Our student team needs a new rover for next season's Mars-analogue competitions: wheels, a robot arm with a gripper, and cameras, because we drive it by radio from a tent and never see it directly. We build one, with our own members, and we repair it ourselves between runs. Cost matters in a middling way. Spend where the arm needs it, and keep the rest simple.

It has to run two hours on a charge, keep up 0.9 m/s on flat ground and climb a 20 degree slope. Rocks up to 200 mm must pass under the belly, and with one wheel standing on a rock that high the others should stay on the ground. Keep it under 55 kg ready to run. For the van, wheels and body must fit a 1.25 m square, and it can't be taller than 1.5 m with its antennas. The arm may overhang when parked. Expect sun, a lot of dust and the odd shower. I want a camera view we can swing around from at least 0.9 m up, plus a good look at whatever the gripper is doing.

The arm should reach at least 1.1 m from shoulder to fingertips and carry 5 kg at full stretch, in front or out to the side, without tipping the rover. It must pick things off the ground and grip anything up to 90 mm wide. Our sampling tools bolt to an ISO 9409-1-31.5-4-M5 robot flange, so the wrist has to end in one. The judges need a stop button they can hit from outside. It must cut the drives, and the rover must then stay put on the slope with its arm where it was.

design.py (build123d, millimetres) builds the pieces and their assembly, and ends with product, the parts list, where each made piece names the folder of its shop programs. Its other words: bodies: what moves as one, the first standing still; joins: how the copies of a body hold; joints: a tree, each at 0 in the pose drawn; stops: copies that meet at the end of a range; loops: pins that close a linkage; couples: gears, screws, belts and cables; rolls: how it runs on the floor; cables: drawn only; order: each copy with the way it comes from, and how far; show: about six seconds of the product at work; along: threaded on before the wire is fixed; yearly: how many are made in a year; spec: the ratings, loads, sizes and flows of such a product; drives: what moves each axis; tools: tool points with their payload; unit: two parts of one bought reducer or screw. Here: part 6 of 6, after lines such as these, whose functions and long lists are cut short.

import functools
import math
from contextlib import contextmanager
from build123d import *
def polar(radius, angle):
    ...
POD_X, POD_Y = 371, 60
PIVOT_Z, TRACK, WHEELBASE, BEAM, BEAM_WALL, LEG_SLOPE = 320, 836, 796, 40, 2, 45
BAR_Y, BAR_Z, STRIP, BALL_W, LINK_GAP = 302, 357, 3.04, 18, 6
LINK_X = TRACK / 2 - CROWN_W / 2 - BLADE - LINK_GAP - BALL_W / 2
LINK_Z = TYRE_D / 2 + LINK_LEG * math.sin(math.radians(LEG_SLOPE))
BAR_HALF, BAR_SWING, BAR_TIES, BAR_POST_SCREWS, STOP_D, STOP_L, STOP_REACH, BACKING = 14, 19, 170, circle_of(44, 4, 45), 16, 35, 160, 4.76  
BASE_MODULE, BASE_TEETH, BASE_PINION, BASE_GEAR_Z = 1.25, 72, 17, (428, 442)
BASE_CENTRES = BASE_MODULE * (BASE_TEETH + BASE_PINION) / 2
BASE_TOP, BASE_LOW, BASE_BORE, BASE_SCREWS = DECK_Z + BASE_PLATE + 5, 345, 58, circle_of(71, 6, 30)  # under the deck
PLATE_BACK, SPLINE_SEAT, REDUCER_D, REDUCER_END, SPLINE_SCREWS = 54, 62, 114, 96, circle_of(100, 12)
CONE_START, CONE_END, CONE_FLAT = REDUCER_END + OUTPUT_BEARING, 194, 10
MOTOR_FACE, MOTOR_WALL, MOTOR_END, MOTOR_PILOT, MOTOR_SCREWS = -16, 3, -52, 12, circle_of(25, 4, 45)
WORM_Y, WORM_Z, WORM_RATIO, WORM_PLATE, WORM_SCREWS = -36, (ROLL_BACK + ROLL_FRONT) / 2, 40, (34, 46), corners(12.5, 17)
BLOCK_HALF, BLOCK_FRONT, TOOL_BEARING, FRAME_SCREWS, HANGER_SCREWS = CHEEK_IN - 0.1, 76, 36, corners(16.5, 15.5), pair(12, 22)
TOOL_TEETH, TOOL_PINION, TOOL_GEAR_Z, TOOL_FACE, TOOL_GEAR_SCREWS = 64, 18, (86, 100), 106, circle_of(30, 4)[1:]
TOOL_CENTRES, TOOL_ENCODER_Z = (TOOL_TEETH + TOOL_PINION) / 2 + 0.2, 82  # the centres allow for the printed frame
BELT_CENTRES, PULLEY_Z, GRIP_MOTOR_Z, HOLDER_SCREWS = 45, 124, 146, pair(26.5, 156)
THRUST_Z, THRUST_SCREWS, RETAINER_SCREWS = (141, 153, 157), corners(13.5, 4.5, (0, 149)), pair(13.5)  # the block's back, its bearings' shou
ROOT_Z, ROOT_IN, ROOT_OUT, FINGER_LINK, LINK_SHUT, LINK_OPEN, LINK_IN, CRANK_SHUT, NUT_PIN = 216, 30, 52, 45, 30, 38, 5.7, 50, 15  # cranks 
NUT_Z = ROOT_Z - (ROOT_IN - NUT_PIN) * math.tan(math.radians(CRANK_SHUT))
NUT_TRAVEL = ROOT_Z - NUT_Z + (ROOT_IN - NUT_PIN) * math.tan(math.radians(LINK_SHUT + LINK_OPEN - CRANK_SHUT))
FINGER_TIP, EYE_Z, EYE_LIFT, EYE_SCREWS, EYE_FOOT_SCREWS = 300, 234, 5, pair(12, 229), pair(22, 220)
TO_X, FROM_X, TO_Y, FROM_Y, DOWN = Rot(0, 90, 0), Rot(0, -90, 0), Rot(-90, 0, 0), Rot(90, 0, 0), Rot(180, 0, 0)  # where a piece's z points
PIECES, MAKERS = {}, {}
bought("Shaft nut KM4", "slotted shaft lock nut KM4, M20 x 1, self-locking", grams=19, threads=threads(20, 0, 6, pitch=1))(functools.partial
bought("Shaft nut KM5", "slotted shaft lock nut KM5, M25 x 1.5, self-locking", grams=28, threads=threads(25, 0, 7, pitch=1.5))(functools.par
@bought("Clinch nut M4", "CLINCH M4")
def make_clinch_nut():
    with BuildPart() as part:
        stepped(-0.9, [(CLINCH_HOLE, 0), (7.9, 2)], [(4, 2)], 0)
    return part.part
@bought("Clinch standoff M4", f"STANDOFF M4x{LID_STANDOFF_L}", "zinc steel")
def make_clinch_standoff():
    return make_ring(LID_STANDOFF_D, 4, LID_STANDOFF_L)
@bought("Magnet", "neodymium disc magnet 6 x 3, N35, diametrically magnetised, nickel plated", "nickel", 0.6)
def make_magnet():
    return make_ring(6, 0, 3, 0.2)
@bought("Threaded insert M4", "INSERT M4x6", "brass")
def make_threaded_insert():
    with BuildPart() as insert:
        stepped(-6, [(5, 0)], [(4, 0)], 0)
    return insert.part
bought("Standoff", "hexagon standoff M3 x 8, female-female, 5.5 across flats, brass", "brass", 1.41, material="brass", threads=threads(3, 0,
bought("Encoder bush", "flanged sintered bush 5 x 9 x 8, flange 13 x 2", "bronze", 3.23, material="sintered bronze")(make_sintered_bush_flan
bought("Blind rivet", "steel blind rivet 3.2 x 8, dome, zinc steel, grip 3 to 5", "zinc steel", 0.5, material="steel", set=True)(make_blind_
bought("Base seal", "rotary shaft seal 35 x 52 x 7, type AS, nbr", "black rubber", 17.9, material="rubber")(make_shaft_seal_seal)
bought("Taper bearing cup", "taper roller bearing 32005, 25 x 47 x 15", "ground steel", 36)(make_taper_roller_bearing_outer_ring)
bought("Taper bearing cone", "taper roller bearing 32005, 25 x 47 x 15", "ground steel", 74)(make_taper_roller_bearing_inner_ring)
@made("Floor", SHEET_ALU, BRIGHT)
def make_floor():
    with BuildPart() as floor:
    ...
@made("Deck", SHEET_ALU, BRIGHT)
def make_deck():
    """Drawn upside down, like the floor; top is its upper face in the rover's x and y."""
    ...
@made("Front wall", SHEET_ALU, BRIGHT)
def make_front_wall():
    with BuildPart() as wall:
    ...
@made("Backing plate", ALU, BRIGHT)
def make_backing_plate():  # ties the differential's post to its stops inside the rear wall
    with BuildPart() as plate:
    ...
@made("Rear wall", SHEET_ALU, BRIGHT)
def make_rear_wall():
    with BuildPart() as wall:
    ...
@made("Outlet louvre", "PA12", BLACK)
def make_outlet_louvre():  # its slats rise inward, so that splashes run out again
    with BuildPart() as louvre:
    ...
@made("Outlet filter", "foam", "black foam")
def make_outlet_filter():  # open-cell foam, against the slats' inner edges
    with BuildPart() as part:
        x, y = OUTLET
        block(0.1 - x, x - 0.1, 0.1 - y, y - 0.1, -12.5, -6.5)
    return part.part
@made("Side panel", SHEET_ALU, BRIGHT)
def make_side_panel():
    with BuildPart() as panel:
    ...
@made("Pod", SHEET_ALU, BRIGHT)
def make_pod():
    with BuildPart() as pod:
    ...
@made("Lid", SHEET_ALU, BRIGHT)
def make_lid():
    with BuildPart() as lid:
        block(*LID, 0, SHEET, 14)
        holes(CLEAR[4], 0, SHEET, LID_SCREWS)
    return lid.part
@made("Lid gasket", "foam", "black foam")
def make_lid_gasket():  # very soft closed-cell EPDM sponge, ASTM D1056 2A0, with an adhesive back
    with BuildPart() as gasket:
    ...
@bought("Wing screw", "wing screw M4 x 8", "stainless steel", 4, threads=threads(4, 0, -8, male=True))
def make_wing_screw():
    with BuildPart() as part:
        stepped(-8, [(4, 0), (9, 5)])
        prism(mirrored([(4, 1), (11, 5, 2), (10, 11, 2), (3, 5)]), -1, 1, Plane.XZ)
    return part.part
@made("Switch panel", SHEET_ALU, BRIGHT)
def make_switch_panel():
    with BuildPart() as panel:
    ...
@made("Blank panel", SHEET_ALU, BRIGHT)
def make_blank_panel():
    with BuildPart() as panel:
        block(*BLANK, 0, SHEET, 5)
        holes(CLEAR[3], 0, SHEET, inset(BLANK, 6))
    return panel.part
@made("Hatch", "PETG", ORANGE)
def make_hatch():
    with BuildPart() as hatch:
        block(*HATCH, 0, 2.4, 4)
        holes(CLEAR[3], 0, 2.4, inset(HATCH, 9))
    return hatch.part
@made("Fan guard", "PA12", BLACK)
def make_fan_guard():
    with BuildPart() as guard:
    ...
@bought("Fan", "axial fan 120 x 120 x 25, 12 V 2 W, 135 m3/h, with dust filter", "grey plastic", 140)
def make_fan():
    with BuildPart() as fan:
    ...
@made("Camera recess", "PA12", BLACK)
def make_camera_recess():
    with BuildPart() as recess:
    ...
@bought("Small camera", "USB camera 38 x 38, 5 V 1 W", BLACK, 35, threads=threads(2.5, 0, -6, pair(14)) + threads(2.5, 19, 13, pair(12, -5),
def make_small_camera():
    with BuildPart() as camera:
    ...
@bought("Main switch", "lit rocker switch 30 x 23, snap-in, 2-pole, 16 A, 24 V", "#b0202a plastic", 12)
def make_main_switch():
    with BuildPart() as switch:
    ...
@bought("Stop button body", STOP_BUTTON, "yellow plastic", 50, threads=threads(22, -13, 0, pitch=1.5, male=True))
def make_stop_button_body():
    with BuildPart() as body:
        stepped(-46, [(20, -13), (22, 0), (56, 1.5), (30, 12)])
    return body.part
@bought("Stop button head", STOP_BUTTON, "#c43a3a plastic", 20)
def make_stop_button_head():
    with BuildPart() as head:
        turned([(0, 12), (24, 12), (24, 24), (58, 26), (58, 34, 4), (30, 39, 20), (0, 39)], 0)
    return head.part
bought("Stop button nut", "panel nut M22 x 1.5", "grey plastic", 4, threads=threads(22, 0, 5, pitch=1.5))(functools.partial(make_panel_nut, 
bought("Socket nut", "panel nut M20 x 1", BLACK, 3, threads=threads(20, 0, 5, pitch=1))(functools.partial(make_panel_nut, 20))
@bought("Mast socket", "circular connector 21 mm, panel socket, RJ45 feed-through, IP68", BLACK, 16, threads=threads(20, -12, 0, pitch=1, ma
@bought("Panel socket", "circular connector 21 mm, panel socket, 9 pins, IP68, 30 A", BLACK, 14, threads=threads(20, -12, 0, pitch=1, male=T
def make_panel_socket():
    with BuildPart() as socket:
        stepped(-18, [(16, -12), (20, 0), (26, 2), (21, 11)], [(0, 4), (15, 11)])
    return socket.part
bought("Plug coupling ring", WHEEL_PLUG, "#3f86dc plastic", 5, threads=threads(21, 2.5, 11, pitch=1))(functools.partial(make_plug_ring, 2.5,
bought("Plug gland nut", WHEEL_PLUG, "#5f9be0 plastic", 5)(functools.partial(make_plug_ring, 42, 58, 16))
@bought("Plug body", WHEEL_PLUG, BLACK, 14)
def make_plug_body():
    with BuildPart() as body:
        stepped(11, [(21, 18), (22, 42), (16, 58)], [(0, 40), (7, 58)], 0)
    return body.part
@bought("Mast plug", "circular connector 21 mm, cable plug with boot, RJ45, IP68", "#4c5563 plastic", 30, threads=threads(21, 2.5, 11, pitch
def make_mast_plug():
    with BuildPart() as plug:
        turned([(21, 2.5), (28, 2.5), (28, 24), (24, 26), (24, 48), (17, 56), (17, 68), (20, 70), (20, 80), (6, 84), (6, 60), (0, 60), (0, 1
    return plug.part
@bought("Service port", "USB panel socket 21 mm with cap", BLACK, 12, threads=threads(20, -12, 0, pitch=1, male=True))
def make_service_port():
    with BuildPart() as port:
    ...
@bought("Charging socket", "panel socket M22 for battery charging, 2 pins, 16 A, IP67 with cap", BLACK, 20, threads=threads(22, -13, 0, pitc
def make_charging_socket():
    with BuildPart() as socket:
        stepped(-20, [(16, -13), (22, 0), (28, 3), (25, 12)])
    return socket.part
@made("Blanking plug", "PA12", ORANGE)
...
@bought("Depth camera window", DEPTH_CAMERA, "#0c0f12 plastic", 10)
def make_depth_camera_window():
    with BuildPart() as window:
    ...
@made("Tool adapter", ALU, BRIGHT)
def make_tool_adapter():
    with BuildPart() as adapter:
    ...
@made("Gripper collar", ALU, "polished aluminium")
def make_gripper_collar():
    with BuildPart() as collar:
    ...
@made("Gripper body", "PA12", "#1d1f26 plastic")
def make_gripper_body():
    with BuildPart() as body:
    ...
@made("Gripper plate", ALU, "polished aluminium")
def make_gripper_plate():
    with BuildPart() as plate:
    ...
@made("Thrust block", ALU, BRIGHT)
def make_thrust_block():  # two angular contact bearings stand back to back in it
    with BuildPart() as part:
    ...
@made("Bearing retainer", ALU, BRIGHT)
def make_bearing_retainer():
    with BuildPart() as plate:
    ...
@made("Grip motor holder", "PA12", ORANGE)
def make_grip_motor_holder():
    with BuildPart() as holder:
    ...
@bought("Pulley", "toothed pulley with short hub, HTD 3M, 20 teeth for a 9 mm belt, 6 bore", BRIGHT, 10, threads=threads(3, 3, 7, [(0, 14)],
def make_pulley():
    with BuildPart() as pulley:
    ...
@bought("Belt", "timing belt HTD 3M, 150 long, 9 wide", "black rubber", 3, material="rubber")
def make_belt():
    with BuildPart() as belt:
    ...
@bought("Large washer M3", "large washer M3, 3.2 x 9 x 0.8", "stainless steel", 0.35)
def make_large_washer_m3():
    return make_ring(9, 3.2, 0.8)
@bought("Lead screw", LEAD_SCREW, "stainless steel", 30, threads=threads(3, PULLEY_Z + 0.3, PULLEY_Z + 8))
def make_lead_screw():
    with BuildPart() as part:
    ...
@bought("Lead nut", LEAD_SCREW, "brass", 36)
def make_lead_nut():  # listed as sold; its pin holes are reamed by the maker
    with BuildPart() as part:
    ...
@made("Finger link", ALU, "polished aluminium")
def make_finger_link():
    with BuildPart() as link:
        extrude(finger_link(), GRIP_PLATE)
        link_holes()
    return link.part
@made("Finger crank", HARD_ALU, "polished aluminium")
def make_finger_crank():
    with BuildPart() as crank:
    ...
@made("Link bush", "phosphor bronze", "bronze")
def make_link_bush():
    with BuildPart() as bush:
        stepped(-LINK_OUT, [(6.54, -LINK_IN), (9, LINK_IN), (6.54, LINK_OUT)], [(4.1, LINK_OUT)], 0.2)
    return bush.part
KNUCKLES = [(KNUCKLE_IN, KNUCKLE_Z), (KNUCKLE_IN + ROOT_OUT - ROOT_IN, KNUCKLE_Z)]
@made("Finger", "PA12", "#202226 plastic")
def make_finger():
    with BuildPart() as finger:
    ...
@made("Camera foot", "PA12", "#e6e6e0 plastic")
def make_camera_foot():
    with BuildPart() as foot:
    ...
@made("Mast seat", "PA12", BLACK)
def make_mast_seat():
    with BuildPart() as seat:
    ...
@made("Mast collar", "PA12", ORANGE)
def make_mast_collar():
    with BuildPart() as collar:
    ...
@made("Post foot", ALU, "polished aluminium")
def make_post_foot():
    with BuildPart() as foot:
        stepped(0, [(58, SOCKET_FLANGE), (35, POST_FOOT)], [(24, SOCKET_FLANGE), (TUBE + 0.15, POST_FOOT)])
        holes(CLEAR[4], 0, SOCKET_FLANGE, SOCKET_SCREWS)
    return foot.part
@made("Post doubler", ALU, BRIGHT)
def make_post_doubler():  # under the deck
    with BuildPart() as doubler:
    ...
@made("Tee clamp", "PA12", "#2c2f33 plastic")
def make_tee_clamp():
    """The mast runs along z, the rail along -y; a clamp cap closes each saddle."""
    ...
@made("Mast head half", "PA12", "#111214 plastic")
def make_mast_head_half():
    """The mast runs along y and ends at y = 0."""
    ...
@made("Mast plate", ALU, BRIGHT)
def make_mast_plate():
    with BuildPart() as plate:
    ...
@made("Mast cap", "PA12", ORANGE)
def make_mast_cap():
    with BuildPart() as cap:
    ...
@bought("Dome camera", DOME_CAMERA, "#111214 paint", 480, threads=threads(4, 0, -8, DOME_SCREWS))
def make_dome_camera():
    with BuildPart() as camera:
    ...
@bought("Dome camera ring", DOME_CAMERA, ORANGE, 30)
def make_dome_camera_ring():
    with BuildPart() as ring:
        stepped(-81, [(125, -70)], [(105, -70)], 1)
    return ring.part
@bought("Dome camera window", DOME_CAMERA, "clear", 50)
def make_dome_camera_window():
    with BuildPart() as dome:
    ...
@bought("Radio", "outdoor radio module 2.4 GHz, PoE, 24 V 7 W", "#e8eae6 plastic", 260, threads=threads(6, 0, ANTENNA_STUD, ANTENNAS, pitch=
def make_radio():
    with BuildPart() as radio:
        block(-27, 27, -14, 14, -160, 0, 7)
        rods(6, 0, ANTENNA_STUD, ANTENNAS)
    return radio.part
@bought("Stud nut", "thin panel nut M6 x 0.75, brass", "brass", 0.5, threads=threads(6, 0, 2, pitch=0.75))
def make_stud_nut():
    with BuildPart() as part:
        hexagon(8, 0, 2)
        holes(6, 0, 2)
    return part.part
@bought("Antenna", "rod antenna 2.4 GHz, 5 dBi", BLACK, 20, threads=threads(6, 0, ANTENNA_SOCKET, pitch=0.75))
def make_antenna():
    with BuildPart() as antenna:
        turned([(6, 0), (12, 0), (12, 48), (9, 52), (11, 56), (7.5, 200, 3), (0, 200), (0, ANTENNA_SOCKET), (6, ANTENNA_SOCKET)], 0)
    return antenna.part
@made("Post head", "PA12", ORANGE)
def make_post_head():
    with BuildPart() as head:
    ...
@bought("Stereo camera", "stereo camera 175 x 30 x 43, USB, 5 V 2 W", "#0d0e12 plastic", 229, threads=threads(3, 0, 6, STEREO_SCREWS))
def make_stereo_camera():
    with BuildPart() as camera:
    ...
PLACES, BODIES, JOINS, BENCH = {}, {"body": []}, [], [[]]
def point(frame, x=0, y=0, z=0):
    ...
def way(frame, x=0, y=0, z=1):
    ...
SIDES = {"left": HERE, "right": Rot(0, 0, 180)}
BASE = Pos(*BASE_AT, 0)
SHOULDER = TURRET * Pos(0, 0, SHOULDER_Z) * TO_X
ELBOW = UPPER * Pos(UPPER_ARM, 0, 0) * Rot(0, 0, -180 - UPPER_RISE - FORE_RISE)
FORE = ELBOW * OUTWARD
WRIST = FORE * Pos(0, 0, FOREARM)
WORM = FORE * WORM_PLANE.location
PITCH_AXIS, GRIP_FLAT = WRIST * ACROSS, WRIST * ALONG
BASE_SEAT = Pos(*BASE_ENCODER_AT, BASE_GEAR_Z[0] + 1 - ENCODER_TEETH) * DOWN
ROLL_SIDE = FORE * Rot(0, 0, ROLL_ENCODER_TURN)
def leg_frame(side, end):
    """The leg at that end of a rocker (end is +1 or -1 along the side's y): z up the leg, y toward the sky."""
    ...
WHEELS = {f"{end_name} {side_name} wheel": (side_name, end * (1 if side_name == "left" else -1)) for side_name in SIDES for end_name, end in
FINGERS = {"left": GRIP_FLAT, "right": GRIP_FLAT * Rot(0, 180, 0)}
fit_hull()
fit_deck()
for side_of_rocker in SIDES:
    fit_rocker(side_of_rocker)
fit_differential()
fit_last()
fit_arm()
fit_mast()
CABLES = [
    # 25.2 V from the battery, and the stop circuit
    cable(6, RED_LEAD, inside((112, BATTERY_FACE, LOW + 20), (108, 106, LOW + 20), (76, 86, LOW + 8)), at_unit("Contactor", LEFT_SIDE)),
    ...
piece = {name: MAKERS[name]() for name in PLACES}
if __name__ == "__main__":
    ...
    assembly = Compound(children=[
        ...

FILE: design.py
        *[at * piece["Grip motor shaft"] for at in PLACES["Grip motor shaft"]],  # Grip motor shaft
        *[at * piece["Pulley"] for at in PLACES["Pulley"]],  # Pulley
        *[at * piece["Large washer M3"] for at in PLACES["Large washer M3"]],  # Large washer M3
        *[at * piece["Belt"] for at in PLACES["Belt"]],  # Belt
        *[at * piece["Link bush"] for at in PLACES["Link bush"]],  # Link bush
        *[at * piece["Finger crank"] for at in PLACES["Finger crank"]],  # Finger crank
        *[at * piece["Finger link"] for at in PLACES["Finger link"]],  # Finger link
        *[at * piece["Finger"] for at in PLACES["Finger"]],  # Finger
        *[at * piece["Dowel pin 4x18"] for at in PLACES["Dowel pin 4x18"]],  # Dowel pin 4x18
        *[at * piece["Dowel pin 4x16"] for at in PLACES["Dowel pin 4x16"]],  # Dowel pin 4x16
        *[at * piece["Camera foot"] for at in PLACES["Camera foot"]],  # Camera foot
        *[at * piece["Cap screw M2.5x10, thread lock"] for at in PLACES["Cap screw M2.5x10, thread lock"]],  # Cap screw M2.5x10, thread lock
        *[at * piece["Countersunk screw M3x10, thread lock"] for at in PLACES["Countersunk screw M3x10, thread lock"]],  # Countersunk screw M3x10, thread lock
        *[at * piece["Post tube"] for at in PLACES["Post tube"]],  # Post tube
        *[at * piece["Post head"] for at in PLACES["Post head"]],  # Post head
        *[at * piece["Stereo camera"] for at in PLACES["Stereo camera"]],  # Stereo camera
        *[at * piece["Tee clamp"] for at in PLACES["Tee clamp"]],  # Tee clamp
        *[at * piece["Rail tube"] for at in PLACES["Rail tube"]],  # Rail tube
        *[at * piece["Mast head half"] for at in PLACES["Mast head half"]],  # Mast head half
        *[at * piece["Mast plate"] for at in PLACES["Mast plate"]],  # Mast plate
        *[at * piece["Dome camera"] for at in PLACES["Dome camera"]],  # Dome camera
        *[at * piece["Dome camera ring"] for at in PLACES["Dome camera ring"]],  # Dome camera ring
        *[at * piece["Dome camera window"] for at in PLACES["Dome camera window"]],  # Dome camera window
        *[at * piece["Radio"] for at in PLACES["Radio"]],  # Radio
        *[at * piece["Stud nut"] for at in PLACES["Stud nut"]],  # Stud nut
        *[at * piece["Antenna"] for at in PLACES["Antenna"]],  # Antenna
        *[at * piece["Mast cap"] for at in PLACES["Mast cap"]],  # Mast cap
        *[at * piece["Button screw M3x12, thread lock"] for at in PLACES["Button screw M3x12, thread lock"]],  # Button screw M3x12, thread lock
        *[at * piece["Lock nut M3"] for at in PLACES["Lock nut M3"]],  # Lock nut M3
    ])

WHEEL_COPIES = list(enumerate(WHEELS, 1))
X, Y, Z = [1, 0, 0], [0, 1, 0], [0, 0, 1]


def hinge(name, on, moves, frame, limits=None, **more):
    return {"name": name, "type": "hinge", "on": on, "moves": moves, "at": point(frame), "axis": way(frame), **({"range": limits} if limits else {}), **more}


def rocker_turn(lift):
    """How far a rocker turns, about +x, when the differential bar lifts its link's upper end by that angle."""
    top = Vector(polar(LINK_X, lift)[0], BAR_Y, BAR_Z + polar(LINK_X, lift)[1])
    gap = lambda turn: abs((Vector(LINK_X, 0, PIVOT_Z) + Vector(0, BAR_Y, LINK_Z - PIVOT_Z).rotate(Axis.X, turn) - top).length - (BAR_Z - LINK_Z))
    return min((math.copysign(k / 20, lift) for k in range(560)), key=gap)


ROCKER_RANGE = [rocker_turn(-BAR_SWING), rocker_turn(BAR_SWING)]
AXLES = {name: Pos(*point(leg_frame(SIDES[side], end))) * TO_X for name, (side, end) in WHEELS.items()}
JOINTS = [
    hinge("differential", "body", "bar", Pos(0, BAR_Y, BAR_Z) * FROM_Y, [-BAR_SWING, BAR_SWING], holds_by="load"),
    *(hinge(f"{side} rocker", "body", f"{side} rocker", Pos(x, 0, PIVOT_Z) * TO_X, ROCKER_RANGE, holds_by="load") for side, x in (("left", POD_X), ("right", -POD_X))),
    *({"name": f"{side} link", "type": "ball", "on": "bar", "moves": f"{side} link", "at": [x, BAR_Y, BAR_Z], "axis": Z} for side, x in (("left", LINK_X), ("right", -LINK_X))),
    *(hinge(name, f"{side} rocker", name, AXLES[name]) for name, (side, _) in WHEELS.items()),
    # The arm's ranges are the controller's, which also keeps the arm off the ground, the post, the body and the wheels, and the depth camera off the roll drive
    hinge("base", "body", "turret", BASE * Pos(0, 0, BASE_TOP), [-160, 160]),
    hinge("base pinion", "body", "base pinion", BASE * Pos(-BASE_CENTRES, 0, BASE_GEAR_Z[0])),
    hinge("base encoder", "body", "base encoder", BASE_SEAT * DOWN),
    hinge("shoulder", "turret", "upper arm", SHOULDER * Pos(0, 0, CONE_START), [-30, 120]),
    hinge("elbow", "upper arm", "forearm", ELBOW * Pos(0, 0, CONE_START), [-180, 45]),
    *(hinge(f"{name} {part}", body, f"{name} {part}", frame * Pos(0, 0, z)) for name, body, frame in (("shoulder", "turret", SHOULDER), ("elbow", "forearm", ELBOW)) for part, z in (("wave", PLATE_BACK), ("rotor", MOTOR_FACE))),
    hinge("forearm roll", "forearm", "yoke", FORE * Pos(0, 0, WORM_Z), [-170, 170]),
    hinge("worm", "forearm", "worm", WORM),
    hinge("roll encoder", "forearm", "roll encoder", ROLL_SIDE * ROLL_SEAT.location * DOWN),
    hinge("wrist pitch", "yoke", "hand", PITCH_AXIS, [-60, 90]),  # further up, the tool motor would meet the leads in the yoke
    hinge("tool roll", "hand", "tool", WRIST * Pos(0, 0, BLOCK_FRONT), [-180, 180]),
    hinge("tool pinion", "hand", "tool pinion", WRIST * Pos(0, TOOL_CENTRES, BLOCK_FRONT)),
    hinge("tool encoder", "hand", "tool encoder", WRIST * TOOL_SEAT.location * DOWN),
    {"name": "grip", "type": "slide", "on": "tool", "moves": "grip nut", "at": point(WRIST, z=NUT_Z), "axis": way(WRIST), "range": [0, round(NUT_TRAVEL, 1)]},
    hinge("grip screw", "tool", "grip screw", WRIST * Pos(0, 0, THRUST_Z[0])),
    hinge("grip motor", "tool", "grip motor", WRIST * Pos(0, BELT_CENTRES, GRIP_MOTOR_Z)),
    *(hinge(f"{name} {kind} bar", "tool", f"{name} {kind} bar", side * Pos(x, ROOT_Z, 0)) for name, side in FINGERS.items() for kind, x in (("crank", ROOT_IN), ("link", ROOT_OUT))),
    *(hinge(f"{name} finger", f"{name} crank bar", f"{name} finger", side * Pos(*KNUCKLES[0], 0)) for name, side in FINGERS.items()),
]

product = {
    "name": "7 planetary rover with robot arm and gripper",
    "yearly": 1,

    "pieces": {name: PIECES[name] for name in PLACES},
    "bodies": BODIES,
    "joins": JOINS,
    "joints": JOINTS,
    "stops": [{"joint": "differential", "at": at, "between": ["Differential strip-1", f"Spacer {STOP_D}x{STOP_L}-{k}"]} for k, at in ((1, BAR_SWING), (2, -BAR_SWING))],
    "loops": [
        *({"type": "ball", "between": [f"{side} link", f"{side} rocker"], "at": [x, BAR_Y, LINK_Z], "axis": X} for side, x in (("left", LINK_X), ("right", -LINK_X))),
        *({"between": [f"{name} link bar", f"{name} finger"], "at": point(side, *KNUCKLES[1]), "axis": way(side)} for name, side in FINGERS.items()),
        *({"type": "slot", "between": [f"{name} crank bar", "grip nut"], "at": point(side, NUT_PIN, NUT_Z), "axis": way(side), "along": way(side, *polar(1, CRANK_SHUT), 0)} for name, side in FINGERS.items()),
    ],
    "couples": [
        {"follows": "base pinion", "drive": "base", "ratio": -BASE_TEETH / BASE_PINION, "between": ["Base pinion-1", "Base gear-1"]},
        {"follows": "base encoder", "drive": "base", "ratio": -1, "between": ["Base encoder gear-1", "Base gear-1"]},
        *({"follows": f"{name} wave", "drive": name, "ratio": ratio, "between": [f"Wave generator-{k}", f"Flexspline-{k}"], "unit": True} for k, name, ratio in ((1, "shoulder", -160), (2, "elbow", 160))),
        *({"follows": f"{name} rotor", "drive": f"{name} wave", "ratio": 4, "between": [f"Gearbox input-{k}", f"Gearbox output-{k}"], "unit": True} for k, name in ((1, "shoulder"), (2, "elbow"))),
        {"follows": "worm", "drive": "forearm roll", "ratio": WORM_RATIO, "between": ["Worm-1", "Worm wheel-1"], "unit": True},
        {"follows": "roll encoder", "drive": "forearm roll", "ratio": -1, "between": ["Roll encoder wheel-1", "Roll ring gear-1"]},
        {"follows": "tool pinion", "drive": "tool roll", "ratio": -TOOL_TEETH / TOOL_PINION, "between": ["Tool pinion-1", "Tool gear-1"]},
        {"follows": "tool encoder", "drive": "tool roll", "ratio": -1, "between": ["Tool encoder gear-1", "Tool gear-1"]},
        {"follows": "grip screw", "drive": "grip", "ratio": -180, "between": ["Lead screw-1", "Lead nut-1"], "unit": True},
        {"follows": "grip motor", "drive": "grip screw", "between": ["Pulley-2", "Pulley-1"], "belt": "Belt-1"},
    ],
    "drives": [
        *({"joint": name, "by": [f"Wheel motor case-{k}", f"Wheel motor output-{k}"], "rated": 10, "peak": 25, "speed": 390, "brake": True} for k, name in WHEEL_COPIES),
        {"joint": "base", "by": ["Base motor-1", "Base motor shaft-1"], "rated": 45, "peak": 50, "speed": 30, "brake": True},
        {"joint": "shoulder", "by": ["Joint motor stator-1", "Joint motor rotor-1"], "rated": 130, "peak": 230, "speed": 20, "brake": True},
        {"joint": "elbow", "by": ["Joint motor stator-2", "Joint motor rotor-2"], "rated": 100, "peak": 180, "speed": 30, "brake": True},
        {"joint": "forearm roll", "by": ["Roll motor-1", "Roll motor shaft-1"], "rated": 18, "peak": 22, "speed": 30},
        {"joint": "wrist pitch", "by": ["Pitch motor-1", "Pitch motor shaft-1"], "rated": 20, "peak": 28, "speed": 60, "brake": True},
        {"joint": "tool roll", "by": ["Tool motor-1", "Tool motor shaft-1"], "rated": 5, "peak": 9, "speed": 90, "brake": True},
        {"joint": "grip", "by": ["Grip motor-1", "Grip motor shaft-1"], "rated": 700, "peak": 900, "speed": 5},
    ],
    # The differential leaves a diamond to stand on. With the payload at full reach over the front right wheel, the far wheel just stays down
    #   on level ground; on a slope the controller shortens the reach toward that corner by 45 mm a degree
    "tools": [{"on": "Gripper body-1", "at": point(WRIST, z=FINGER_TIP - 30), "payload_kg": 5}],
    "rolls": {"along": [0, -1, 0], "wheels": [[name, f"Tyre-{k}"] for k, name in WHEEL_COPIES]},
    # Rails. 25.2 V, 29.4 V when full: battery (60 A fuse), through the contactor to the power board; the contactor's coil (0.3 A) runs through
    #   its own 2 A fuse, the main switch and the stop button, which so cuts every drive. The power board's fuses feed four wheel drivers
    #   (15 A each), the arm (20 A), the base motor board (7.5 A) and the two converters (7.5 A and 3 A).
    # Charging: from the deck's socket straight to the battery, through its own fuse and protection board.
    # 12 V, 10 A: 12 V converter; computer, fan, and the network switch, which feeds radio and dome camera over the two white cables.
    # 5 V, 5 A: 5 V converter; the USB hub, which has a lead of its own to each of the stereo, front, depth and gripper cameras.
    # 3.3 V, 1 A: the regulator on each motor board; its controller and the encoder boards.
    # CAN: from the computer to the power board, and from there beside each branch; the computer and the elbow's driver terminate it.
    # Wheel motors, their brakes and encoders: one motor driver each, by the deck's sockets and the black cables into the axles.
    # Base motor (3 A at its peak), brake and encoder, and the status lamp: the motor board on the floor; its other sockets are spare.
    # Shoulder motor (black), brake (white) and encoder (yellow): the arm driver on the driver box's wall.
    # Elbow motor (black), brake (white) and encoder (yellow): the arm driver in the elbow box.
    # Pitch (3.3 A at its peak), roll, tool and grip motors, the brakes of pitch and tool (on one outlet) and the wrist's encoders: the motor board in the driver box,
    #   by the loom, the connector under the elbow and a lead each inside the forearm tube.
    # Every brake shuts without power, so the stop button, a fuse or a flat battery leaves wheels and arm held.
    "cables": CABLES,
    "order": BENCH[0],
    "show": [
        {"move": {"roll": 400}, "seconds": 1.2},
        {"move": {"base": -25, "shoulder": 85, "elbow": -50, "wrist pitch": 45, "grip": 22}, "seconds": 1.6},
        {"move": {"forearm roll": 20, "tool roll": 90, "grip": 6}, "seconds": 0.9},
        {"move": {"base": 15, "shoulder": 20, "elbow": -25, "wrist pitch": 0, "forearm roll": -60, "tool roll": 0}, "seconds": 1.4},
        {"move": {"roll": 0, "base": 0, "shoulder": 0, "elbow": 0, "forearm roll": 0, "grip": 0}, "seconds": 1.4},
    ],
    "spec": {"grams": 47000, "volts": 25.2, "watts": 310, "run_hours": 2, "use": "vehicle, outdoor"},
}
